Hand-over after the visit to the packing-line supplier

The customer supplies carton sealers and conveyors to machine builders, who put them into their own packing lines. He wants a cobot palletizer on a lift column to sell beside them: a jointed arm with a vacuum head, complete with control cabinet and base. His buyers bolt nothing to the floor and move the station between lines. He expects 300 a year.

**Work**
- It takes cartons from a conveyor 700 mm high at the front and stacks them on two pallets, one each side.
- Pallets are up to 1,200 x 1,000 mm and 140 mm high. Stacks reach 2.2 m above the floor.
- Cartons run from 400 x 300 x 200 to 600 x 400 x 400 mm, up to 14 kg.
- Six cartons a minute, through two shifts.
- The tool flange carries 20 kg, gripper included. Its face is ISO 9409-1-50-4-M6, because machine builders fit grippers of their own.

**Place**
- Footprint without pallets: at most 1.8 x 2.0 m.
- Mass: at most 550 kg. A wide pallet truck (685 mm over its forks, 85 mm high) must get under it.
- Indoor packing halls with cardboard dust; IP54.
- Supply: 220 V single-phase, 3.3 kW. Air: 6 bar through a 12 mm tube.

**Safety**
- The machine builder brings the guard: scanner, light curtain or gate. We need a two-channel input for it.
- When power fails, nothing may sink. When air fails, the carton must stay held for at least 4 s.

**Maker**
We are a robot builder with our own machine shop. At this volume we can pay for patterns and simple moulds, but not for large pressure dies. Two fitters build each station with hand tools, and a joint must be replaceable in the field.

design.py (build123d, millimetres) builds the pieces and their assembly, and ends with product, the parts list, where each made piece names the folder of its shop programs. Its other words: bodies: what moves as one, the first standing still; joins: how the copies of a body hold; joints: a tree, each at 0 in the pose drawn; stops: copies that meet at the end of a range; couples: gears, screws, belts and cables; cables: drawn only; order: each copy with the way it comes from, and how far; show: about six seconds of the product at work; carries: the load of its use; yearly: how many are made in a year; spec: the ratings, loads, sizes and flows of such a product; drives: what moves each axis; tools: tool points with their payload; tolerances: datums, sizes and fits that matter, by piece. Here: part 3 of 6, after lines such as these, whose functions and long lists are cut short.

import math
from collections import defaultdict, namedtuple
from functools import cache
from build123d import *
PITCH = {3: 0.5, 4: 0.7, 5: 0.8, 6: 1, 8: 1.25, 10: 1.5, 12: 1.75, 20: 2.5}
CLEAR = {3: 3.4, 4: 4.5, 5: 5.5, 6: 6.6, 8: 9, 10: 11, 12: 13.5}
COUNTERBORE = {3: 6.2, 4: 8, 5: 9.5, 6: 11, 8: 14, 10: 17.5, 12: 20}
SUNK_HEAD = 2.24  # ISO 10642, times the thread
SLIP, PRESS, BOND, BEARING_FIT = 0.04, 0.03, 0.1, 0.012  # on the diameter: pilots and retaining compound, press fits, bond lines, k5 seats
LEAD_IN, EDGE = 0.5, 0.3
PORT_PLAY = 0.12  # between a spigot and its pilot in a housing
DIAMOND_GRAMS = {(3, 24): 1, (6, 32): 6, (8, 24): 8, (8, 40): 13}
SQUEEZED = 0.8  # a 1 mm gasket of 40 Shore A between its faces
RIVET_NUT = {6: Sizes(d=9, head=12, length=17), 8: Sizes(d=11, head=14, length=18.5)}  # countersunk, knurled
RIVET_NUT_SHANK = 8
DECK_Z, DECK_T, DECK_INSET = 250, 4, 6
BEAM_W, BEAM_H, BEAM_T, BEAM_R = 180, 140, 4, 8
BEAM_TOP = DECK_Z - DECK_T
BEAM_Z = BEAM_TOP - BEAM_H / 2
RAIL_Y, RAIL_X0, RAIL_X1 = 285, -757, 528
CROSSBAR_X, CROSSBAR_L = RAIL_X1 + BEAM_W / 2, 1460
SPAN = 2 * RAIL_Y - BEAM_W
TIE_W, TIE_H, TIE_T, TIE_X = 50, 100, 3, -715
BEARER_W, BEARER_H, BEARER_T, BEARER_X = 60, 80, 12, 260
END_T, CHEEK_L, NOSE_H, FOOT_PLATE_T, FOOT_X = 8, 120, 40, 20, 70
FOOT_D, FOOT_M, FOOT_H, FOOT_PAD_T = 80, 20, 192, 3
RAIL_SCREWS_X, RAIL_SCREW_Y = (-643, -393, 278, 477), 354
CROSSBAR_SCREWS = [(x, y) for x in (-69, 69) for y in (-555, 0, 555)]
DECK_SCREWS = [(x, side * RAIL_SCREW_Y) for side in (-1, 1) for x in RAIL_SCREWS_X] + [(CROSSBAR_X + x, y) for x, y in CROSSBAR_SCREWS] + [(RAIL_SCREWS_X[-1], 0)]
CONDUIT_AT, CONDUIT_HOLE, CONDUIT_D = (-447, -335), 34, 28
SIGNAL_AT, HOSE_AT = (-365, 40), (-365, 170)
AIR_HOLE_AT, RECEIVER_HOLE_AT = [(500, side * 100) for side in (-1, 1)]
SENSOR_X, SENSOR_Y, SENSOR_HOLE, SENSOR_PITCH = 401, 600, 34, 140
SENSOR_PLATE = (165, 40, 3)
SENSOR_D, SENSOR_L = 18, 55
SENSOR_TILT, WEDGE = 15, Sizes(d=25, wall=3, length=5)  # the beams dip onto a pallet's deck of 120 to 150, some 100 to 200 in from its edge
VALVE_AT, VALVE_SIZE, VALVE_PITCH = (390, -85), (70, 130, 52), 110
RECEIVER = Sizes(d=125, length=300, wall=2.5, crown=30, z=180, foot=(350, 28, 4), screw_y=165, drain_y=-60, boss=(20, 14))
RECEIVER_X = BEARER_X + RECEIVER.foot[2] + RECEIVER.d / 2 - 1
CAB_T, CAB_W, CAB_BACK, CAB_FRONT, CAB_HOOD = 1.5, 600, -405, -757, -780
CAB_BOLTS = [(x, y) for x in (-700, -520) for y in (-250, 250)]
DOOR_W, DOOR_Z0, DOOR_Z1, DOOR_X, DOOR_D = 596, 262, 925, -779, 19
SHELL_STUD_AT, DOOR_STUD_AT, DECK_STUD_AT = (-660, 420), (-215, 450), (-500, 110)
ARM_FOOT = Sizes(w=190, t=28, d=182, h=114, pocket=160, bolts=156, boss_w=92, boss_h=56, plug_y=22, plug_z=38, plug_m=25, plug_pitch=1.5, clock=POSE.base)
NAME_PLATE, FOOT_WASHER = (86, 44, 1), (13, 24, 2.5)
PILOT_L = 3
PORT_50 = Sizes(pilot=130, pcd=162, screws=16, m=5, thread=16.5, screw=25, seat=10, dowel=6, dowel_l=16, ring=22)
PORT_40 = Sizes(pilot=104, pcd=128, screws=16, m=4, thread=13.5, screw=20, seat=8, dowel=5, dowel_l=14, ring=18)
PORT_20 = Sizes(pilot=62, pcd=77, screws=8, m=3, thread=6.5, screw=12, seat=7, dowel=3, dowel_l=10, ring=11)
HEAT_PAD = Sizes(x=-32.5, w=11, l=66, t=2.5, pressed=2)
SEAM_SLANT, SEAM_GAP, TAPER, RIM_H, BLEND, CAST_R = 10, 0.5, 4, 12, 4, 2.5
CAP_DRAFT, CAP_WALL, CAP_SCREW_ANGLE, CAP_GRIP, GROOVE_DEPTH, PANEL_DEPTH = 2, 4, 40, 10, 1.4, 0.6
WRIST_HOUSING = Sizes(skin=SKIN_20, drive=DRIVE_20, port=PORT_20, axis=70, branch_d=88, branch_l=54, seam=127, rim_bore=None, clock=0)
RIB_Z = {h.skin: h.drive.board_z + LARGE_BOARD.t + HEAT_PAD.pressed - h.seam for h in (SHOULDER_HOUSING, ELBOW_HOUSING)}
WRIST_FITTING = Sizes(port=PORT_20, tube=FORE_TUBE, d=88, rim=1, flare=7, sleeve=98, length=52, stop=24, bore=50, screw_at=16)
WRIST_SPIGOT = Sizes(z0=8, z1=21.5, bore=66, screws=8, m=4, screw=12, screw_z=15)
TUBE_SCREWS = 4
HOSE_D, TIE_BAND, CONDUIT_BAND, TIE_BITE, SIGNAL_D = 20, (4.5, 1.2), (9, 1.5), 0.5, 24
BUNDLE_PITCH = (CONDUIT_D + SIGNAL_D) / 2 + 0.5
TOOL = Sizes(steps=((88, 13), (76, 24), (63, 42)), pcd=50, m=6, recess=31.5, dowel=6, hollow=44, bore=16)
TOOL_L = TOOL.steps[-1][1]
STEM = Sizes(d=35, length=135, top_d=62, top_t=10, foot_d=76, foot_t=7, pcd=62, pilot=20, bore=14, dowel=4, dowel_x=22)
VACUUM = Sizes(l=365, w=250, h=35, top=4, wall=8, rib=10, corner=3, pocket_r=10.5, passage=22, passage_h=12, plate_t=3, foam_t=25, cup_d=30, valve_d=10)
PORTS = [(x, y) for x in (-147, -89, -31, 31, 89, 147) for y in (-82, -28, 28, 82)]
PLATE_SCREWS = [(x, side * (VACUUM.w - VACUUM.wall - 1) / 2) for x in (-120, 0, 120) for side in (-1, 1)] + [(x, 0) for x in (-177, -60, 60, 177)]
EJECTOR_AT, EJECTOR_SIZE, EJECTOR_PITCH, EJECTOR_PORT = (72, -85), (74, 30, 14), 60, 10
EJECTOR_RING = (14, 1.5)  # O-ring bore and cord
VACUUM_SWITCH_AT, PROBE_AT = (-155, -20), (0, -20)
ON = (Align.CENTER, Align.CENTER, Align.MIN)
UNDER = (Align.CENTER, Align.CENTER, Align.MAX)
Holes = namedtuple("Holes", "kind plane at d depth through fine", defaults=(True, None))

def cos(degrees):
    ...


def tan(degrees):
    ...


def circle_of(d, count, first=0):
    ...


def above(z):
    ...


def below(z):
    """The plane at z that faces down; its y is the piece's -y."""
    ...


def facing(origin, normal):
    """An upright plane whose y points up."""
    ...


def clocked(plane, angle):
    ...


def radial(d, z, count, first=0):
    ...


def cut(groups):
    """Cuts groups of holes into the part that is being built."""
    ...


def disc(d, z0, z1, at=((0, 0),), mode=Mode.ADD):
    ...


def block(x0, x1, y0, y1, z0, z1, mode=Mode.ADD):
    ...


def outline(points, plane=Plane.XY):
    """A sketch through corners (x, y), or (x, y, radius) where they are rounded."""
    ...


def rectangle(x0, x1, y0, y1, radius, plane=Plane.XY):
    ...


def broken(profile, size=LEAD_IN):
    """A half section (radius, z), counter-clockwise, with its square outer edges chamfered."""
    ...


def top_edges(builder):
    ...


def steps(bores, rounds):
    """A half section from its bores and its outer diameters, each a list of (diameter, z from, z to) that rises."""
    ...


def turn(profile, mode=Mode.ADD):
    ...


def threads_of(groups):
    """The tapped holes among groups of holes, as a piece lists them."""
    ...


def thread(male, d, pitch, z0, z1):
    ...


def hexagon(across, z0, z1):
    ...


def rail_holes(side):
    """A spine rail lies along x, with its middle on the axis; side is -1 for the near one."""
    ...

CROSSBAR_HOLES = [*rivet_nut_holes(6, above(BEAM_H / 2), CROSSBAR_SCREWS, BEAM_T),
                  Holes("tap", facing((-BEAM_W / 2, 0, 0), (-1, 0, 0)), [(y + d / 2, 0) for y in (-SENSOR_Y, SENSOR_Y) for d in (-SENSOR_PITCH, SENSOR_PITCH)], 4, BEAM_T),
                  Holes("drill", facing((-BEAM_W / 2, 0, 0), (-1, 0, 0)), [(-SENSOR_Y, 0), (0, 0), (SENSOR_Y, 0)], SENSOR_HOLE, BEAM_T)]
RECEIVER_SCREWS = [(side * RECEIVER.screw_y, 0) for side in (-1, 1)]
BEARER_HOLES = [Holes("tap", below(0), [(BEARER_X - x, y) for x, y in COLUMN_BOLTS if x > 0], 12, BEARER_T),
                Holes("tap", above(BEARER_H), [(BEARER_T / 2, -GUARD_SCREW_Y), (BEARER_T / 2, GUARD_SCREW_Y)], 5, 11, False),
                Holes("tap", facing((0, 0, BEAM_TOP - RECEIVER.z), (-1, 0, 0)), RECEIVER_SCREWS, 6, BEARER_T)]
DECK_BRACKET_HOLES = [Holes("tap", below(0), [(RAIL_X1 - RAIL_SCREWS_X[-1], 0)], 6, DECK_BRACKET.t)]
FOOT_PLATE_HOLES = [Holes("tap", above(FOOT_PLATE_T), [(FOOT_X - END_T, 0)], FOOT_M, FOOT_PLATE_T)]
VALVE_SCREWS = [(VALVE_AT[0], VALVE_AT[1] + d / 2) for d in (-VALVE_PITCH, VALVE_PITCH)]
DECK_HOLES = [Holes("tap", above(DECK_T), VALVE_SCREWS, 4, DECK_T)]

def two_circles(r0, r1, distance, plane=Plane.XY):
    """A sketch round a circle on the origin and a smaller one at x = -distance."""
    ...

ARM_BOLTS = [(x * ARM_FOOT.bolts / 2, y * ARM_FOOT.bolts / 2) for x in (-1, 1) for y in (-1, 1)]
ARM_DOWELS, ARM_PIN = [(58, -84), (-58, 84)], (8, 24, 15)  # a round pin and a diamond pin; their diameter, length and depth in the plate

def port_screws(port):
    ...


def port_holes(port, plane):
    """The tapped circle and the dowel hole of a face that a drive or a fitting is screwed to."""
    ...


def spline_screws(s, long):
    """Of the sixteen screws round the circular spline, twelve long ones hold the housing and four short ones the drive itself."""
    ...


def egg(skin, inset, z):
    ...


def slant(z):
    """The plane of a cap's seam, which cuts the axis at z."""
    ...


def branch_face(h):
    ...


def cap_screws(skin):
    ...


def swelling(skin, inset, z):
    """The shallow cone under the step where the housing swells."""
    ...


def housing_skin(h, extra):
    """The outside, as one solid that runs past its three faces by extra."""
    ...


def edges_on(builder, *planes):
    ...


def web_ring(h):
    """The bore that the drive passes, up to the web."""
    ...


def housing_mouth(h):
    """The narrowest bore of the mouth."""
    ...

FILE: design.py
@cache
def housing_room(h, stock, extra):
    """The cored inside, with stock on what is machined, running past the three faces by extra."""
    skin, s, port = h.skin, h.drive, h.port
    floor, top = (s.skirt_l if s else PORT_40.ring) + 3, h.seam + skin.d / 2 * tan(SEAM_SLANT) + extra + 1
    mouth = housing_mouth(h) - 2 * stock
    ledge, ring, web = slant(h.seam - RIM_H), branch_face(h).offset(-port.ring), [s.web_z0 + 1, s.web_z1 - 1] if s else []
    with BuildPart() as main:
        disc(skin.d - 2 * skin.wall, floor, skin.step + skin.wall)
        extrude(egg(skin, skin.wall, skin.step + skin.wall), top - skin.step)
        swelling(skin, skin.wall, skin.step + skin.wall)
        split(bisect_by=ledge, keep=Keep.BOTTOM)
        if s:
            block(-skin.d, skin.d, -skin.d, skin.d, *web, Mode.SUBTRACT)
        fillet(edges_on(main, ledge, *map(above, web)), CAST_R)
        extrude(egg(skin, skin.land, top), ledge.origin.Z - skin.d / 4 - top)
    with BuildPart() as branch:
        with Locations(ring):
            Cylinder(h.branch_d / 2 - skin.wall - 1, h.branch_l - port.ring, align=UNDER)
        split(bisect_by=above(floor), keep=Keep.TOP)
        if s:
            block(-skin.d, skin.d, -skin.d, skin.d, *web, Mode.SUBTRACT)
        fillet([e for e in edges_on(branch, ring, *map(above, web)) if e.center().X > 1], CAST_R)
    with BuildPart() as room:
        add(main.part)
        add(branch.part)
        disc(mouth, -extra, floor)
        if s:
            pad = web_ring(h) - 2 if h is WRIST_HOUSING else skin.d - skin.wall
            disc(pad, s.web_z0 - stock, s.web_z1 - 1, mode=Mode.SUBTRACT)
            disc(pad - 2, s.web_z1 - 1, s.web_z1 + stock, mode=Mode.SUBTRACT)
            disc(s.carrier_d - 2 * stock, s.web_z0 - stock, s.web_z1 + stock)
            # The motor's leads lie in this notch while the web slides over the carrier
            notch = s.rear.lead_notch
            extrude(rectangle(-s.carrier_d / 2 - notch, 0, -notch / 2, notch / 2, notch / 4, above(s.web_z0 - stock)), s.web_t + 2 * stock)
        with Locations(branch_face(h).offset(extra)):
            Cylinder(port.pilot / 2 - stock, port.ring + extra + stock, align=UNDER)
    return room.part


CAST_STOCK = 2


def rim_bore_z(h):
    return h.seam - 2 * RIM_H


def housing_holes(h):
    """Holes from the branch, from the cap's side and from the mouth."""
    s, rim = h.drive, h.seam - SQUEEZED
    branch = port_holes(h.port, clocked(branch_face(h), h.clock if s else 0))
    cap = [Holes("tap", above(rim + x * tan(SEAM_SLANT) + 0.3), [(x, -y), (x, y)], 3, 7.5, False) for x, y in cap_screws(h.skin)[2:]]
    mouth = [Holes("drill", above(s.web_z1), spline_screws(s, True), CLEAR[s.m], s.web_t)] if s else port_holes(PORT_40, clocked(below(0), h.clock))
    return branch, cap, mouth


@cache
def make_housing(h):
    s = h.drive
    with BuildPart() as housing:
        add(housing_skin(h, 10))
        add(housing_room(h, CAST_STOCK, 11), mode=Mode.SUBTRACT)
        split(bisect_by=slant(h.seam - SQUEEZED), keep=Keep.BOTTOM)
        split(bisect_by=above(SEAM_GAP if s else 0), keep=Keep.TOP)
        split(bisect_by=branch_face(h), keep=Keep.BOTTOM)
        with Locations(branch_face(h)):
            Cylinder(h.port.pilot / 2, h.port.ring + LEAD_IN, align=UNDER, mode=Mode.SUBTRACT)
            Cone(h.port.pilot / 2, h.port.pilot / 2 + LEAD_IN, LEAD_IN, align=UNDER, mode=Mode.SUBTRACT)
        if s:
            turn([(0, 0), (s.skirt / 2 + 1, 0), (s.skirt / 2, 1), (s.skirt / 2, s.skirt_l), (0, s.skirt_l)], Mode.SUBTRACT)
            disc(web_ring(h), s.skirt_l, s.web_z0, mode=Mode.SUBTRACT)
            disc(s.outer, s.web_z1, s.web_z1 + CAST_STOCK, mode=Mode.SUBTRACT)
            turn([(0, s.web_z0), (s.carrier_d / 2 + EDGE, s.web_z0), (s.carrier_d / 2, s.web_z0 + EDGE), (s.carrier_d / 2, s.web_z1), (0, s.web_z1)], Mode.SUBTRACT)
        else:
            turn([(0, 0), (PORT_40.pilot / 2 + LEAD_IN, 0), (PORT_40.pilot / 2, LEAD_IN), (PORT_40.pilot / 2, PORT_40.ring + 3), (0, PORT_40.ring + 3)], Mode.SUBTRACT)
        if h.rim_bore:
            disc(h.rim_bore, rim_bore_z(h), 2 * h.seam, mode=Mode.SUBTRACT)
        for holes in housing_holes(h):
            cut(holes)
    return housing.part


def cap_holes(skin):
    """A cap's origin is where its seam cuts the axis."""
    holes = []
    for x, y in cap_screws(skin)[2:]:
        seat, at = x * tan(SEAM_SLANT) + CAP_GRIP, [(x, -y), (x, y)]
        holes += [Holes("flat", above(skin.cap_h), at, COUNTERBORE[3], skin.cap_h - seat, False), Holes("drill", above(seat), at, CLEAR[3], CAP_GRIP + 0.5)]
    return holes


def cap_skirt(skin):
    """The height under the lowest point of a cap's rim from which its draft starts."""
    return -(skin.d / 2 + skin.bulge) * tan(SEAM_SLANT) - CAST_STOCK - 1


@cache
def cap_skin(skin):
    z0, top = cap_skirt(skin), skin.cap_h
    with BuildPart() as body:
        extrude(egg(skin, z0 * tan(CAP_DRAFT), z0), top - z0, taper=CAP_DRAFT)
        fillet(body.edges().group_by(Axis.Z)[-1], skin.cap_r)
        with BuildSketch(above(top)):
            add(egg(skin, skin.cap_r + 5, 0))
            with Locations((skin.groove_x - skin.groove_pitch, 0)):
                Rectangle((skin.grooves + 1) * skin.groove_pitch, skin.d, align=(Align.MIN, Align.CENTER), mode=Mode.SUBTRACT)
        extrude(amount=-PANEL_DEPTH, mode=Mode.SUBTRACT)
        for k in range(skin.grooves):
            x, w = skin.groove_x + k * skin.groove_pitch, skin.groove_w / 2
            extrude(outline([(x - w, top), (x - w + 0.3, top - GROOVE_DEPTH), (x + w - 0.3, top - GROOVE_DEPTH), (x + w, top)], Plane.XZ), skin.d, both=True, mode=Mode.SUBTRACT)
    return body.part


def heat_pad_outline(z, inset=0):
    x, half_w, half_l = HEAT_PAD.x, HEAT_PAD.w / 2 - inset, HEAT_PAD.l / 2 - inset
    return rectangle(x - half_w, x + half_w, -half_l, half_l, CAST_R - inset, above(z))


@cache
def make_heat_pad():
    with BuildPart() as pad:
        extrude(heat_pad_outline(0), HEAT_PAD.t)
    return pad.part


@cache
def cap_room(skin, stock):
    """The inside, with stock on the face of the cooling rib."""
    z0, top = cap_skirt(skin) - 1, skin.cap_h - skin.cap_t
    with BuildPart() as room:
        extrude(egg(skin, CAP_WALL + z0 * tan(CAP_DRAFT), z0), top - z0, taper=CAP_DRAFT)
        fillet(room.edges().group_by(Axis.Z)[-1], max(skin.cap_r - CAP_WALL - 1, 2))
        with Locations(*[(x, y, z0) for x, y in cap_screws(skin)]):
            Cone(4.6, 4.6 + (top + 1 - z0) * tan(CAP_DRAFT / 2), top + 1 - z0, align=ON, mode=Mode.SUBTRACT)
        if skin in RIB_Z:
            face = RIB_Z[skin] - stock
            extrude(heat_pad_outline(face, stock * tan(CAP_DRAFT)), top - face, taper=-CAP_DRAFT, mode=Mode.SUBTRACT)
            fillet(room.faces().filter_by(Plane.XY).sort_by(Axis.Z)[-1].inner_wires().edges(), CAST_R)
    return room.part


@cache
def make_cap(skin):
    with BuildPart() as cap:
        add(cap_skin(skin))
        add(cap_room(skin, 0), mode=Mode.SUBTRACT)
        split(bisect_by=slant(0), keep=Keep.TOP)
        cut(cap_holes(skin))
    return cap.part


@cache
def make_cap_gasket(skin):
    """It lies on the slant, so it is drawn a little longer than the housing's section."""
    stretch = lambda inset: two_circles(skin.d / 2 - inset, skin.d / 2 - TAPER - inset, (skin.d / 2 + skin.bulge) / cos(SEAM_SLANT) + skin.d / 2 / cos(SEAM_SLANT) - skin.d + TAPER)
    shift = skin.d / 2 / cos(SEAM_SLANT) - skin.d / 2
    with BuildPart() as gasket:
        with BuildSketch():
            with Locations((shift, 0)):
                add(stretch(0.3))
                add(stretch(skin.land), mode=Mode.SUBTRACT)
            with Locations(*[(x / cos(SEAM_SLANT), y) for x, y in cap_screws(skin)]):
                Circle(CLEAR[3] / 2, mode=Mode.SUBTRACT)
        extrude(amount=1)
    return gasket.part

# ================================================================ arm: foot, links and tool

FOOT_FRONT = facing((0, -ARM_FOOT.w / 2, 0), (0, -1, 0))
FOOT_REAR = facing((-ARM_FOOT.w / 2, 0, 0), (-1, 0, 0))
FOOT_PLUGS = [(side * ARM_FOOT.plug_y, ARM_FOOT.plug_z) for side in (-1, 1)]
FOOT_HOLES = [Holes("drill", above(ARM_FOOT.t), ARM_BOLTS, CLEAR[12], ARM_FOOT.t), Holes("ream", below(0), [(x, -y) for x, y in ARM_DOWELS], 8 + SLIP / 2, 12, False),
              *port_holes(PORT_50, clocked(above(ARM_FOOT.h), ARM_FOOT.clock)), Holes("tap", FOOT_REAR, FOOT_PLUGS, ARM_FOOT.plug_m, 26, fine=ARM_FOOT.plug_pitch)]


@cache
def foot_bosses():
    """The foot's section at the height of its two flat bosses, for the name plate and the connectors."""
    f = ARM_FOOT
    with BuildSketch() as section:
        Circle(f.d / 2)
        Rectangle(f.boss_w, f.w / 2, align=(Align.CENTER, Align.MAX))
        Rectangle(f.w / 2, f.boss_w, align=(Align.MAX, Align.CENTER))
        fillet([v for v in section.vertices() if abs(math.hypot(v.X, v.Y) - f.d / 2) < 0.01 and abs(min(abs(v.X), abs(v.Y)) - f.boss_w / 2) < 0.01], 10.5)
    return section.sketch


@cache
def make_arm_foot():
    f = ARM_FOOT
    with BuildPart() as foot:
        extrude(rectangle(-f.w / 2, f.w / 2, -f.w / 2, f.w / 2, 4), f.t)
        extrude(foot_bosses(), f.boss_h)
        disc(f.d, 0, f.h)
        turn([(0, 0), (f.pocket / 2, 0), (f.pocket / 2, f.h - PORT_50.ring), (PORT_50.pilot / 2, f.h - PORT_50.ring), (PORT_50.pilot / 2, f.h - LEAD_IN), (PORT_50.pilot / 2 + LEAD_IN, f.h), (0, f.h)], Mode.SUBTRACT)
        cut(FOOT_HOLES)
    return foot.part


@cache
def make_name_plate():
    w, h, t = NAME_PLATE
    with BuildPart() as plate:
        extrude(rectangle(-w / 2, w / 2, -h / 2, h / 2, 3), t)
    return plate.part


PLUG_L = 78


@cache
def make_arm_connector():
    """A keyed circular socket with its plug and coupling ring."""
    with BuildPart() as plug:
        turn(steps([(0, -14, PLUG_L)], [(ARM_FOOT.plug_m, -14, 0), (32, 0, 5), (26, 5, 14), (34, 14, 34), (28, 34, 58), (32, 58, PLUG_L)]))
    return plug.part


def flare_start(f):
    """A fitting's half section from its pilot to the top of its rim."""
    r = (f.port.pilot - PORT_PLAY) / 2
    return [(r, -PILOT_L), (r, 0), (f.d / 2, 0), (f.d / 2, f.rim)]


def fitting_profile(f):
    outside = flare_start(f) + [(f.sleeve / 2, f.flare, f.blend), (f.sleeve / 2, f.length)]
    return broken(outside + steps([(f.bore, -PILOT_L, f.stop), (f.tube.seat + BOND, f.stop, f.length)], []))


def tube_screw_faces(f):
    return radial(f.sleeve, f.stop + f.screw_at, TUBE_SCREWS)


def sleeve_holes(f, faces, m):
    """Countersunk holes through a fitting's sleeve."""
    head, wall = SUNK_HEAD * m, (f.sleeve - f.tube.seat) / 2
    return [holes for plane in faces for holes in (Holes("drill", plane, [(0, 0)], CLEAR[m], wall + 0.5), Holes("sink", plane, [(0, 0)], head, (head - CLEAR[m]) / 2, False))]


def face_screw_holes(f, top):
    seat = f.port.seat
    return [Holes("flat", above(top), port_screws(f.port), COUNTERBORE[f.port.m], top - seat, False), Holes("drill", above(seat), port_screws(f.port), CLEAR[f.port.m], seat)]


def fitting_holes(f):
    return [*face_screw_holes(f, f.flare + f.blend / 2), Holes("ream", below(0), [(0, -f.port.pcd / 2)], f.port.dowel - PRESS, f.flare), *sleeve_holes(f, tube_screw_faces(f), f.tube.m)]


@cache
def make_fitting(f):
    with BuildPart() as fitting:
        turn(fitting_profile(f))
        cut(fitting_holes(f))
    return fitting.part


def wrist_fitting_profile():
    f, spigot = WRIST_FITTING, WRIST_SPIGOT
    return broken(flare_start(f) + steps([(f.bore, -PILOT_L, f.flare), (spigot.bore, f.flare, spigot.z1)], [(f.sleeve, f.flare, spigot.z0), (f.tube.seat - SLIP, spigot.z0, spigot.z1)]))


def spigot_screw_faces(d):
    return radial(d, WRIST_SPIGOT.screw_z, WRIST_SPIGOT.screws)


def wrist_fitting_holes():
    f, spigot = WRIST_FITTING, WRIST_SPIGOT
    return [*face_screw_holes(f, spigot.z1), Holes("ream", below(0), [(0, -f.port.pcd / 2)], f.port.dowel - PRESS, f.port.dowel_l - f.port.dowel + 1, False),
            *[Holes("tap", plane, [(0, 0)], spigot.m, (f.tube.seat - spigot.bore) / 2 + 0.5) for plane in spigot_screw_faces(f.tube.seat - SLIP)]]


@cache
def make_wrist_fitting():
    """It is screwed to the first wrist housing on the bench, and comes out of its sleeve with the whole wrist."""
    with BuildPart() as fitting:
        turn(wrist_fitting_profile())
        cut(wrist_fitting_holes())
    return fitting.part


def wrist_sleeve_profile():
    f, z0, ridge = WRIST_FITTING, WRIST_SPIGOT.z0, WRIST_SPIGOT.z1 + LEAD_IN
    return broken(steps([(f.tube.seat, z0, ridge), (f.tube.d - 2 * f.tube.wall, ridge, f.stop), (f.tube.seat + BOND, f.stop, f.length)], [(f.sleeve, z0, f.length)]))


def wrist_sleeve_holes():
    f = WRIST_FITTING
    return sleeve_holes(f, spigot_screw_faces(f.sleeve), WRIST_SPIGOT.m) + sleeve_holes(f, tube_screw_faces(f), f.tube.m)


@cache
def make_wrist_sleeve():
    with BuildPart() as sleeve:
        turn(wrist_sleeve_profile())
        cut(wrist_sleeve_holes())
    return sleeve.part


def tube_holes(tube):
    first, second = tube.fittings
    return [Holes("tap", plane, [(0, 0)], tube.m, tube.wall) for z in (first.screw_at, tube.length - second.screw_at) for plane in radial(tube.seat, z, TUBE_SCREWS)]


def tube_ends(tube):
    """The lengths that are turned: each a little more than its socket is deep."""
    return [f.length - f.stop + 1 for f in tube.fittings]


@cache
def make_tube(tube):
    (first, second), length, bore, seat, r = tube_ends(tube), tube.length, tube.d / 2 - tube.wall, tube.seat / 2, tube.d / 2
    with BuildPart() as link:
        turn([(bore, 0), (seat - LEAD_IN, 0), (seat, LEAD_IN), (seat, first), (r, first), (r, length - second), (seat, length - second), (seat, length - LEAD_IN), (seat - LEAD_IN, length), (bore, length)])
        cut(tube_holes(tube))
    return link.part


def hose_offset(tube):
    return (tube.d + HOSE_D) / 2 + 1


@cache
def make_hose_tie(tube):
    """A cable tie round a link and the hose, which lies toward -x."""
    w, t = TIE_BAND
    with BuildPart() as tie:
        extrude(two_circles(tube.d / 2 + t, HOSE_D / 2 + 0.5 + t, hose_offset(tube)), w / 2, both=True)
        extrude(two_circles(tube.d / 2, HOSE_D / 2 + 0.5, hose_offset(tube)), w / 2, both=True, mode=Mode.SUBTRACT)
    return tie.part


@cache
def make_bundle_tie():
    """A cable tie round both conduits, drawn tight into their corrugations."""
    w, t = CONDUIT_BAND
    with BuildPart() as tie:
        extrude(two_circles(CONDUIT_D / 2 - TIE_BITE + t, SIGNAL_D / 2 - TIE_BITE + t, BUNDLE_PITCH), w)
        extrude(two_circles(CONDUIT_D / 2 - TIE_BITE, SIGNAL_D / 2 - TIE_BITE, BUNDLE_PITCH), w, mode=Mode.SUBTRACT)
    return tie.part


# The tool flange hangs from its upper face, z = 0
TOOL_SCREWS = circle_of(TOOL.pcd, 4, 45)
TOOL_PROFILE = broken(steps([(TOOL.recess, -TOOL_L, 6 - TOOL_L), (TOOL.bore, 6 - TOOL_L, -24), (TOOL.hollow, -24, -4), (PORT_20.pilot, -4, 0)],
                            [(d, -z, -z0) for (d, z), z0 in zip(TOOL.steps[::-1], (TOOL.steps[1][1], TOOL.steps[0][1], 0))]), 0.8)
TOOL_HOLES = [*port_holes(PORT_20, Plane.XY), Holes("tap", below(-TOOL_L), TOOL_SCREWS, TOOL.m, 12, False), Holes("ream", below(-TOOL_L), [(TOOL.pcd / 2, 0)], TOOL.dowel + SLIP / 2, 8, False)]


@cache
def make_tool_flange():
    with BuildPart() as flange:
        turn(TOOL_PROFILE)
        cut(TOOL_HOLES)
    return flange.part


# The stem stands on the vacuum head, z = 0
STEM_SCREWS = circle_of(STEM.pcd, 4)
STEM_WAIST = (STEM.d, STEM.foot_t, STEM.length - STEM.top_t)
STEM_PROFILE = broken(steps([(STEM.bore, -PILOT_L, STEM.length + PILOT_L)],
                            [(STEM.pilot - PORT_PLAY, -PILOT_L, 0), (STEM.foot_d, 0, STEM.foot_t + 2), (STEM.top_d, STEM.foot_t + 2, STEM.length), (TOOL.recess - SLIP, STEM.length, STEM.length + PILOT_L)]))
STEM_HOLES = [Holes("drill", above(STEM.length), TOOL_SCREWS, CLEAR[6], STEM.top_t), Holes("ream", above(STEM.length), [(TOOL.pcd / 2, 0)], TOOL.dowel - PRESS, STEM.top_t), Holes("drill", below(0), STEM_SCREWS, CLEAR[5], STEM.foot_t),
              Holes("ream", below(0), [(STEM.dowel_x, 0)], STEM.dowel - PRESS, STEM.foot_t), Holes("drill", below(0), TOOL_SCREWS, CLEAR[6], STEM.foot_t)]  # the last let a driver through to the flange's screws


@cache
def make_stem():
    d, z0, z1 = STEM_WAIST
    with BuildPart() as stem:
        turn(STEM_PROFILE)
        turn(steps([(d, z0, z1)], [(STEM.foot_d + 2, z0, z1)]), Mode.SUBTRACT)
        cut(STEM_HOLES)
    return stem.part


# The vacuum head hangs from its upper face, z = 0
CHAMBERS = [(*sorted((x * VACUUM.rib / 2, x * (VACUUM.l / 2 - VACUUM.wall))), *sorted((y * VACUUM.rib / 2, y * (VACUUM.w / 2 - VACUUM.wall)))) for x in (-1, 1) for y in (-1, 1)]
PASSAGES = [(-118, 0), (118, 0), (0, -75), (0, 75)]
EJECTOR_SCREWS = [(EJECTOR_AT[0] + d / 2, EJECTOR_AT[1]) for d in (-EJECTOR_PITCH, EJECTOR_PITCH)]
HEAD_FRONT, HEAD_REAR = facing((0, -VACUUM.w / 2, 0), (0, -1, 0)), facing((0, VACUUM.w / 2, 0), (0, 1, 0))
VACUUM_HOLES = [Holes("flat", Plane.XY, [(0, 0)], STEM.pilot, PILOT_L + 0.5, False), Holes("tap", Plane.XY, STEM_SCREWS, 5, 11, False), Holes("tap", Plane.XY, EJECTOR_SCREWS, 4, VACUUM.top), Holes("drill", Plane.XY, [EJECTOR_AT], EJECTOR_PORT, VACUUM.top),
                Holes("ream", Plane.XY, [(STEM.dowel_x, 0)], STEM.dowel + SLIP / 2, 7, False),
                Holes("tap", below(-VACUUM.h), PLATE_SCREWS, 3, 8, False), Holes("tap", HEAD_FRONT, [VACUUM_SWITCH_AT], 5, VACUUM.wall), Holes("tap", HEAD_REAR, [PROBE_AT], 5, 8, False)]


@cache
def make_vacuum_body():
    v = VACUUM
    with BuildPart() as body:
        extrude(rectangle(-v.l / 2, v.l / 2, -v.w / 2, v.w / 2, v.corner), -v.h)
        chamfer(top_edges(body), EDGE)
        for chamber in CHAMBERS:
            extrude(rectangle(*chamber, v.pocket_r, above(-v.h)), v.h - v.top, mode=Mode.SUBTRACT)
        disc(v.passage, -v.h, v.passage_h - v.h, PASSAGES, Mode.SUBTRACT)
        cut(VACUUM_HOLES)
    return body.part


VALVE_PLATE_HOLES = [Holes("ream", below(0), PORTS, VACUUM.valve_d - 2 * PRESS, VACUUM.plate_t), Holes("drill", below(0), PLATE_SCREWS, CLEAR[3], VACUUM.plate_t),
                     Holes("sink", below(0), PLATE_SCREWS, SUNK_HEAD * 3, (SUNK_HEAD * 3 - CLEAR[3]) / 2, False)]


@cache
def make_valve_plate():
    v = VACUUM
    with BuildPart() as plate:
        extrude(rectangle(-v.l / 2, v.l / 2, -v.w / 2, v.w / 2, v.corner), v.plate_t)
        cut(VALVE_PLATE_HOLES)
    return plate.part


@cache
def make_vacuum_gasket():
    v = VACUUM
    with BuildPart() as gasket:
        extrude(rectangle(-v.l / 2, v.l / 2, -v.w / 2, v.w / 2, v.corner), 1)
        for chamber in CHAMBERS:
            extrude(rectangle(*chamber, v.pocket_r), 1, mode=Mode.SUBTRACT)
        disc(CLEAR[3], 0, 1, PLATE_SCREWS, Mode.SUBTRACT)
    return gasket.part


@cache
def make_foam_pad():
    v = VACUUM
    with BuildPart() as pad:
        extrude(rectangle(-v.l / 2, v.l / 2, -v.w / 2, v.w / 2, v.corner), v.foam_t)
        disc(v.cup_d, 0, v.foam_t, PORTS, Mode.SUBTRACT)
    return pad.part


@cache
def make_flow_valve():
    """A ball in it shuts a port that no carton covers."""
    with BuildPart() as valve:
        turn(steps([(3, -VACUUM.plate_t, 0), (7, 0, 7), (3, 7, 9)], [(VACUUM.valve_d, -VACUUM.plate_t, 0), (13, 0, 9)]))
    return valve.part


EJECTOR_INLET, INLET_H = (18, 0), 8
EJECTOR_HOLES = [Holes("tap", above(EJECTOR_SIZE[2]), [EJECTOR_INLET], 6, 6, False)]


@cache
def make_inlet_fitting():
    with BuildPart() as fitting:
        disc(6, -5, 0)
        hexagon(12, 0, 5)
        disc(11, 5, INLET_H)
        disc(4, -5, INLET_H, mode=Mode.SUBTRACT)
    return fitting.part


@cache
def make_ejector():
    """Its non-return valve shuts the port when the air fails; only its release valve, which has a lead of its own, lets air back in."""
    # Both valves are left out of its passage
    (length, w, high), (bore, cord) = EJECTOR_SIZE, EJECTOR_RING
    with BuildPart() as ejector:
        extrude(rectangle(-length / 2, length / 2, -w / 2, w / 2, 2), high)
        cut(EJECTOR_HOLES)
        disc(EJECTOR_PORT, 0, high - 3, mode=Mode.SUBTRACT)
        turn(steps([(bore - 0.5, 0, 0.8 * cord)], [(bore + 2 * cord + 0.5, 0, 0.8 * cord)]), Mode.SUBTRACT)
        with Locations(facing((0, 0, high / 2), (0, 1, 0))):
            Cylinder(3.5, w, align=ON, mode=Mode.SUBTRACT)
        disc(CLEAR[4], 0, high, [(-EJECTOR_PITCH / 2, 0), (EJECTOR_PITCH / 2, 0)], Mode.SUBTRACT)
    return ejector.part


@cache
def make_head_sensor(length):
    """A small block on an M5 stud."""
    with BuildPart() as sensor:
        extrude(rectangle(-length / 2, length / 2, -8, 8, 2), 9)
        disc(5, -6, 0)
    return sensor.part


# ================================================================ the pieces, their places and their order

# The screws of the arm and of the lift's drive are class 12.9, and are set with threadlocker

PIECES, PLACES, BODIES, JOINS = {}, defaultdict(list), defaultdict(list, frame=[]), []
JOINTS, COUPLES, DRIVES, STOPS, CABLES = [], [], [], [], []
X, Y, Z = Vector(1, 0, 0), Vector(0, 1, 0), Vector(0, 0, 1)
BLACK, GREY, SILVER = "#17181a paint", "#d9dedf paint", "#c6c9ca paint"


def made(name, material, finish, holes=()):
    PIECES[name] = {"folder": name.lower().replace(" ", "_"), "material": material, "finish": finish, **({"threads": threads_of(holes)} if threads_of(holes) else {})}
    return name


def bought(name, sold_as, material, finish, grams, threads=()):
    PIECES[name] = {"bought": sold_as, "material": material, "finish": finish, "grams": grams, **({"threads": list(threads)} if threads else {})}
    return name


def standard(name, sold_as, finish="zinc steel"):
    PIECES[name] = {"bought": sold_as, "finish": finish}
    return name


def put(piece, body, *places):
    """Places copies of a piece on a body, and gives their names."""
    names = [f"{piece}-{len(PLACES[piece]) + k + 1}" for k in range(len(places))]
    PLACES[piece] += [p.location if isinstance(p, Plane) else p for p in places]
    BODIES[body] += names
    return names


def join(kind, copies, *others):
    JOINS.extend([a, b, kind] for a in copies for group in others for b in group)
    return copies


def step(copies, way=None, travel=None):
    return {"put": list(copies), **({"from": [round(v, 6) for v in way], "travel": travel} if way else {})}


def then(first, *moves):
    """A step whose way out goes on round corners."""
    path = [Vector(first["from"]) * first["travel"], *map(Vector, moves)] if moves else None
    return {"put": first["put"], "path": [[round(v, 5) for v in move] for move in path]} if path else first


def in_place(copies, how):
    return {"put": list(copies), "in_place": how}


def group(name, steps, way=None, travel=None):
    """Builds a group aside, and puts it in."""
    return [{"group": name, "steps": steps}, step([f"@{name}"], way, travel)]


def screws(m, length, body, plane, at, head="Screw", clear=5):
    """The step that drives screws into a plane."""
    norm = {"Screw": "ISO4762", "Button screw": "ISO7380", "Sunk screw": "ISO10642", "Set screw": "ISO4026"}[head]
    piece = standard(f"{head} M{m}x{length}", f"{norm} M{m}x{length}", "stainless steel" if head == "Button screw" else "zinc steel" if m == 12 else "blackened steel")
    return step(put(piece, body, *[plane.location * Pos(x, y) for x, y in at]), plane.z_dir, length + clear)


def screws_from_outside(m, length, body, plane, at, clear=5):
    """The steps for a circle of screws that come in from the side, round a tube or stem."""
    return [then(screws(m, length, body, plane, [(x, y)], clear=clear), (plane.x_dir * x + plane.y_dir * y).normalized() * 150) for x, y in at]


def dowel(d, length, body, *places):
    return put(standard(f"Dowel {d}x{length}", f"ISO2338 {d}x{length}", "steel"), body, *places)


def diamond_pin(d, length, shank, body, *faces):
    """Diamond pins that stand in these faces and give along their x."""
    piece = bought(f"Diamond pin {d}x{length}", f"locating pin {d} x {length}, hardened and ground, with an m6 shank and a g6 diamond head", "steel", "steel", DIAMOND_GRAMS[d, length])
    return put(piece, body, *[face.offset(-shank) for face in faces])


def rivet_nuts(m, body, plane, at, wall):
    """The step that sets rivet nuts into a wall."""
    nut = RIVET_NUT[m]
    piece = bought(f"Rivet nut M{m}", f"countersunk knurled rivet nut M{m}", "steel", "zinc steel", m - 1, thread(False, m, PITCH[m], -RIVET_NUT_SHANK, -nut.length))
    return step(join("crimp", put(piece, body, *[moved(plane, x, y) for x, y in at]), wall), plane.z_dir, nut.length + 5)


def earth_point(body, plane, wall):
    """The steps for a welded stud, which the coat leaves bare, with its ring terminal and nut."""
    stud = join("weld", put(bought("Earth stud", "weld stud M6 x 12 with earthing collar", "steel", "copper", 3, thread(True, 6, 1, 2, 12)), body, plane), wall)
    lug = put(bought("Stud lug", "ring terminal M6, 4 to 6 mm2", "copper", "tin", 0.6), body, plane.offset(2))
    return [step(copies, plane.z_dir, 15) for copies in (stud, lug, put(standard("Nut M6", "ISO4032 M6"), body, plane.offset(3)))]


def gland(d, plane, wall):
    piece = bought(f"Conduit gland {d}", f"snap-in conduit fitting {d}", "PA6", "black plastic", 15)
    return step(join("snap", put(piece, "frame", plane), wall), plane.z_dir, 20)


def panel_nut(m, pitch, across, body, plane, wall):
    """The step that runs a thin nut onto a unit from behind its wall."""
    piece = bought(f"Panel nut M{m}", f"panel nut M{m}x{pitch}", "brass", "nickel", 6, thread(False, m, pitch, 0, 5))
    return step(put(piece, body, plane.offset(-wall - 5)), -plane.z_dir, 60)


def within(outer, inner):
    """A plane that is given in another plane's coordinates."""
    return Plane(outer.location * inner.location)


def moved(plane, x, y, z=0):
    return Plane(plane.location * Pos(x, y, z))


def joint(name, kind, on, moves, plane, **more):
    JOINTS.append({"name": name, "type": kind, "on": on, "moves": moves, "at": [round(v, 4) for v in plane.origin], "axis": [round(v, 7) for v in plane.z_dir], **more})


def way(body, plane, *points):
    """Points of a cable on a body, each (x, y, z) and its heading in a plane's coordinates."""
    heading = lambda v: (plane.x_dir * v[0] + plane.y_dir * v[1] + plane.z_dir * v[2]).normalized()
    return [[body, [round(v, 2) for v in plane.from_local_coords(tuple(at))], [round(v, 4) for v in heading(tuple(to))]] for at, to in points]


def back(points):
    return [[body, at, [-v for v in to]] for body, at, to in points[::-1]]


def cable(d, finish, *ways):
    CABLES.append({"d": d, "finish": finish, "through": [point for w in ways for point in w]})


UP, DOWN, EAST, WEST, NORTH, SOUTH = (0, 0, 1), (0, 0, -1), (1, 0, 0), (-1, 0, 0), (0, 1, 0), (0, -1, 0)
S235, DC01, ALU = "mild steel S235", "steel DC01", "aluminium 6061-T6"
SENSOR_FACES = [facing((SENSOR_X, side * (RAIL_Y + BEAM_W / 2), BEAM_Z), (0, side, 0)) for side in (-1, 1)] + [facing((RAIL_X1, side * SENSOR_Y, BEAM_Z), WEST) for side in (-1, 1)]
SENSOR_GRIP = 2 * WEDGE.length + SENSOR_PLATE[2] / cos(SENSOR_TILT)
SENSOR_SEATS = [Plane(face.offset(SENSOR_PLATE[2] / 2).location * Rot(SENSOR_TILT, 0, 0)).offset(SENSOR_GRIP / 2) for face in SENSOR_FACES]
DECK = above(DECK_Z)
DECK_STUD, SHELL_STUD = Plane((*DECK_STUD_AT, BEAM_TOP), EAST, DOWN), facing((SHELL_STUD_AT[0], CAB_W / 2 - CAB_T, SHELL_STUD_AT[1]), SOUTH)
DOOR_STUD = facing((DOOR_X + CAB_T, *DOOR_STUD_AT), EAST)


def build_base():
    crossbar = put(made("Crossbar", S235, BLACK, CROSSBAR_HOLES), "frame", Pos(CROSSBAR_X, 0, BEAM_Z))
    rails = [put(made(name, S235, BLACK, rail_holes(side)), "frame", Pos(0, side * RAIL_Y, BEAM_Z))[0] for name, side in (("Near rail", -1), ("Far rail", 1))]
    tie = put(made("Rear tie", S235, BLACK), "frame", Pos(TIE_X, 0, BEAM_TOP - TIE_H / 2))
    bearers = put(made("Bearer", S235, BLACK, BEARER_HOLES), "frame", Pos(BEARER_X, 0, BEAM_TOP) * Rot(0, 180, 0), Pos(-BEARER_X, 0, BEAM_TOP) * Rot(180, 0, 0))
    join("weld", rails, crossbar, tie, bearers)
    bracket = join("weld", put(made("Deck bracket", S235, BLACK, DECK_BRACKET_HOLES), "frame", Pos(RAIL_X1, 0, BEAM_TOP) * Rot(0, 180, 0)), crossbar)
    order = [step(crossbar), step(rails + bracket, WEST, 20), step(tie + bearers, UP, 120)]
    ends = [(Plane((CROSSBAR_X, side * CROSSBAR_L / 2, BEAM_TOP - BEAM_H), (0, side, 0), UP), crossbar) for side in (-1, 1)]
    ends += [(Plane((RAIL_X0, side * RAIL_Y, BEAM_TOP - BEAM_H), WEST, UP), [rail]) for side, rail in zip((-1, 1), rails)]
    feet, nuts = [], []
    for end, beam in ends:
        plate = join("weld", put(made("End plate", S235, BLACK), "frame", within(end, Plane.YZ)), beam)
        cheeks = join("weld", put(made("Cheek", S235, BLACK), "frame", *[within(end, Plane((END_T, y, 0), EAST, SOUTH)) for y in (BEAM_W / 2, END_T - BEAM_W / 2)]), plate)
        floor = join("weld", put(made("Foot plate", S235, BLACK, FOOT_PLATE_HOLES), "frame", moved(end, END_T, 0, NOSE_H - FOOT_PLATE_T)), plate, cheeks)
        order += [step(copies, end.x_dir, CHEEK_L + 10) for copies in (plate, cheeks, floor)]
        unit, ground = "levelling foot M20 x 150, plate 80 with non-slip rubber pad, 15 kN", moved(end, FOOT_X, 0, BEAM_H - BEAM_TOP)
        foot = put(bought("Levelling foot", unit, "steel", "chrome", 900, thread(True, FOOT_M, 2.5, FOOT_H, 42)), "frame", ground)
        feet += [foot + join("glue", put(bought("Foot pad", unit, "rubber NBR", "black rubber", 16), "frame", ground), foot)]
        nuts += put(standard("Lock nut M20", "ISO4032 M20"), "frame", moved(end, FOOT_X, 0, NOSE_H - FOOT_PLATE_T - 18))
    order += [step(nuts, DOWN, 30), *[step(foot, DOWN, 100) for foot in feet]]
    for k, (face, seat) in enumerate(zip(SENSOR_FACES, SENSOR_SEATS)):
        plate, front, aim = put(made("Sensor plate", S235, BLACK), "frame", face), face.offset(SENSOR_PLATE[2]), seat.z_dir
        wedges = put(made("Sensor wedge", ALU, "#17181a anodised"), "frame", Plane(seat.origin, seat.y_dir, -aim), Plane(seat.origin - aim * SENSOR_GRIP, -seat.y_dir, aim))
        sensor = put(bought("Pallet sensor", "photoelectric sensor M18, diffuse, background suppressed beyond 400 mm, 24 V 30 mA", "PBT-GF30", "#2a7fb8 plastic", 45, thread(True, SENSOR_D, 1, 0, -SENSOR_L)), "frame", seat)
        order += group(f"pallet sensor {k + 1}", [step(sensor), step(wedges[:1], -aim, 60), step(plate, -aim, 90), step(wedges[1:], -aim, 60), panel_nut(SENSOR_D, 1, 24, "frame", seat, SENSOR_GRIP)], aim, 60)
        order += [screws(4, 8, "frame", front, [(-SENSOR_PITCH / 2, 0), (SENSOR_PITCH / 2, 0)])]
    deck = put(made("Deck", S235, BLACK, DECK_HOLES), "frame", above(BEAM_TOP))
    top = above(BEAM_TOP)
    order += [gland(HOSE_D, facing((CONDUIT_AT[0], -SPAN / 2, BEAM_Z), NORTH), rails[:1]), gland(HOSE_D, facing((RAIL_X1, 0, BEAM_Z), WEST), crossbar),
              rivet_nuts(6, "frame", top, [(CROSSBAR_X + x, y) for x, y in CROSSBAR_SCREWS], crossbar)]
    for side, rail in zip((-1, 1), rails):
        order += [gland(HOSE_D, facing((SENSOR_X, side * SPAN / 2, BEAM_Z), (0, -side, 0)), [rail]), rivet_nuts(6, "frame", top, [(x, side * RAIL_SCREW_Y) for x in RAIL_SCREWS_X], [rail]),
                  rivet_nuts(8, "frame", top, [at for at in CAB_BOLTS if at[1] * side > 0], [rail])]
    valve_unit = "air unit: filter, inlet pressure switch, non-return valve, regulator and normally open 3/2 solenoid valve 24 V 3 W, 12 mm push-in"
    valve = put(bought("Air valve", valve_unit, "aluminium", "#e4e2d8 paint", 650), "frame", moved(DECK, *VALVE_AT)) + put(bought("Valve coil", valve_unit, "PA6", "black plastic", 110), "frame", moved(DECK, *VALVE_AT))
    order += [step(deck, UP, 20), screws(6, 20, "frame", DECK, DECK_SCREWS, "Button screw"), *earth_point("frame", DECK_STUD, deck),
              *[gland(d, moved(DECK, *at), deck) for d, at in ((CONDUIT_D, CONDUIT_AT), (SIGNAL_D, SIGNAL_AT), (HOSE_D, HOSE_AT), (CONDUIT_D, AIR_HOLE_AT), (HOSE_D, RECEIVER_HOLE_AT))],
              step(valve, UP, 20), screws(4, 10, "frame", DECK.offset(6), VALVE_SCREWS)]
    receiver = put(bought("Air receiver", "air receiver 3 l, 11 bar, with foot and drain cock", "steel", "black paint", 2900), "frame", Pos(RECEIVER_X, 0, RECEIVER.z))
    order += [step(receiver, DOWN, 150), screws(6, 16, "frame", facing((BEARER_X + RECEIVER.foot[2], 0, RECEIVER.z), EAST), RECEIVER_SCREWS)]
    return group("base", order)
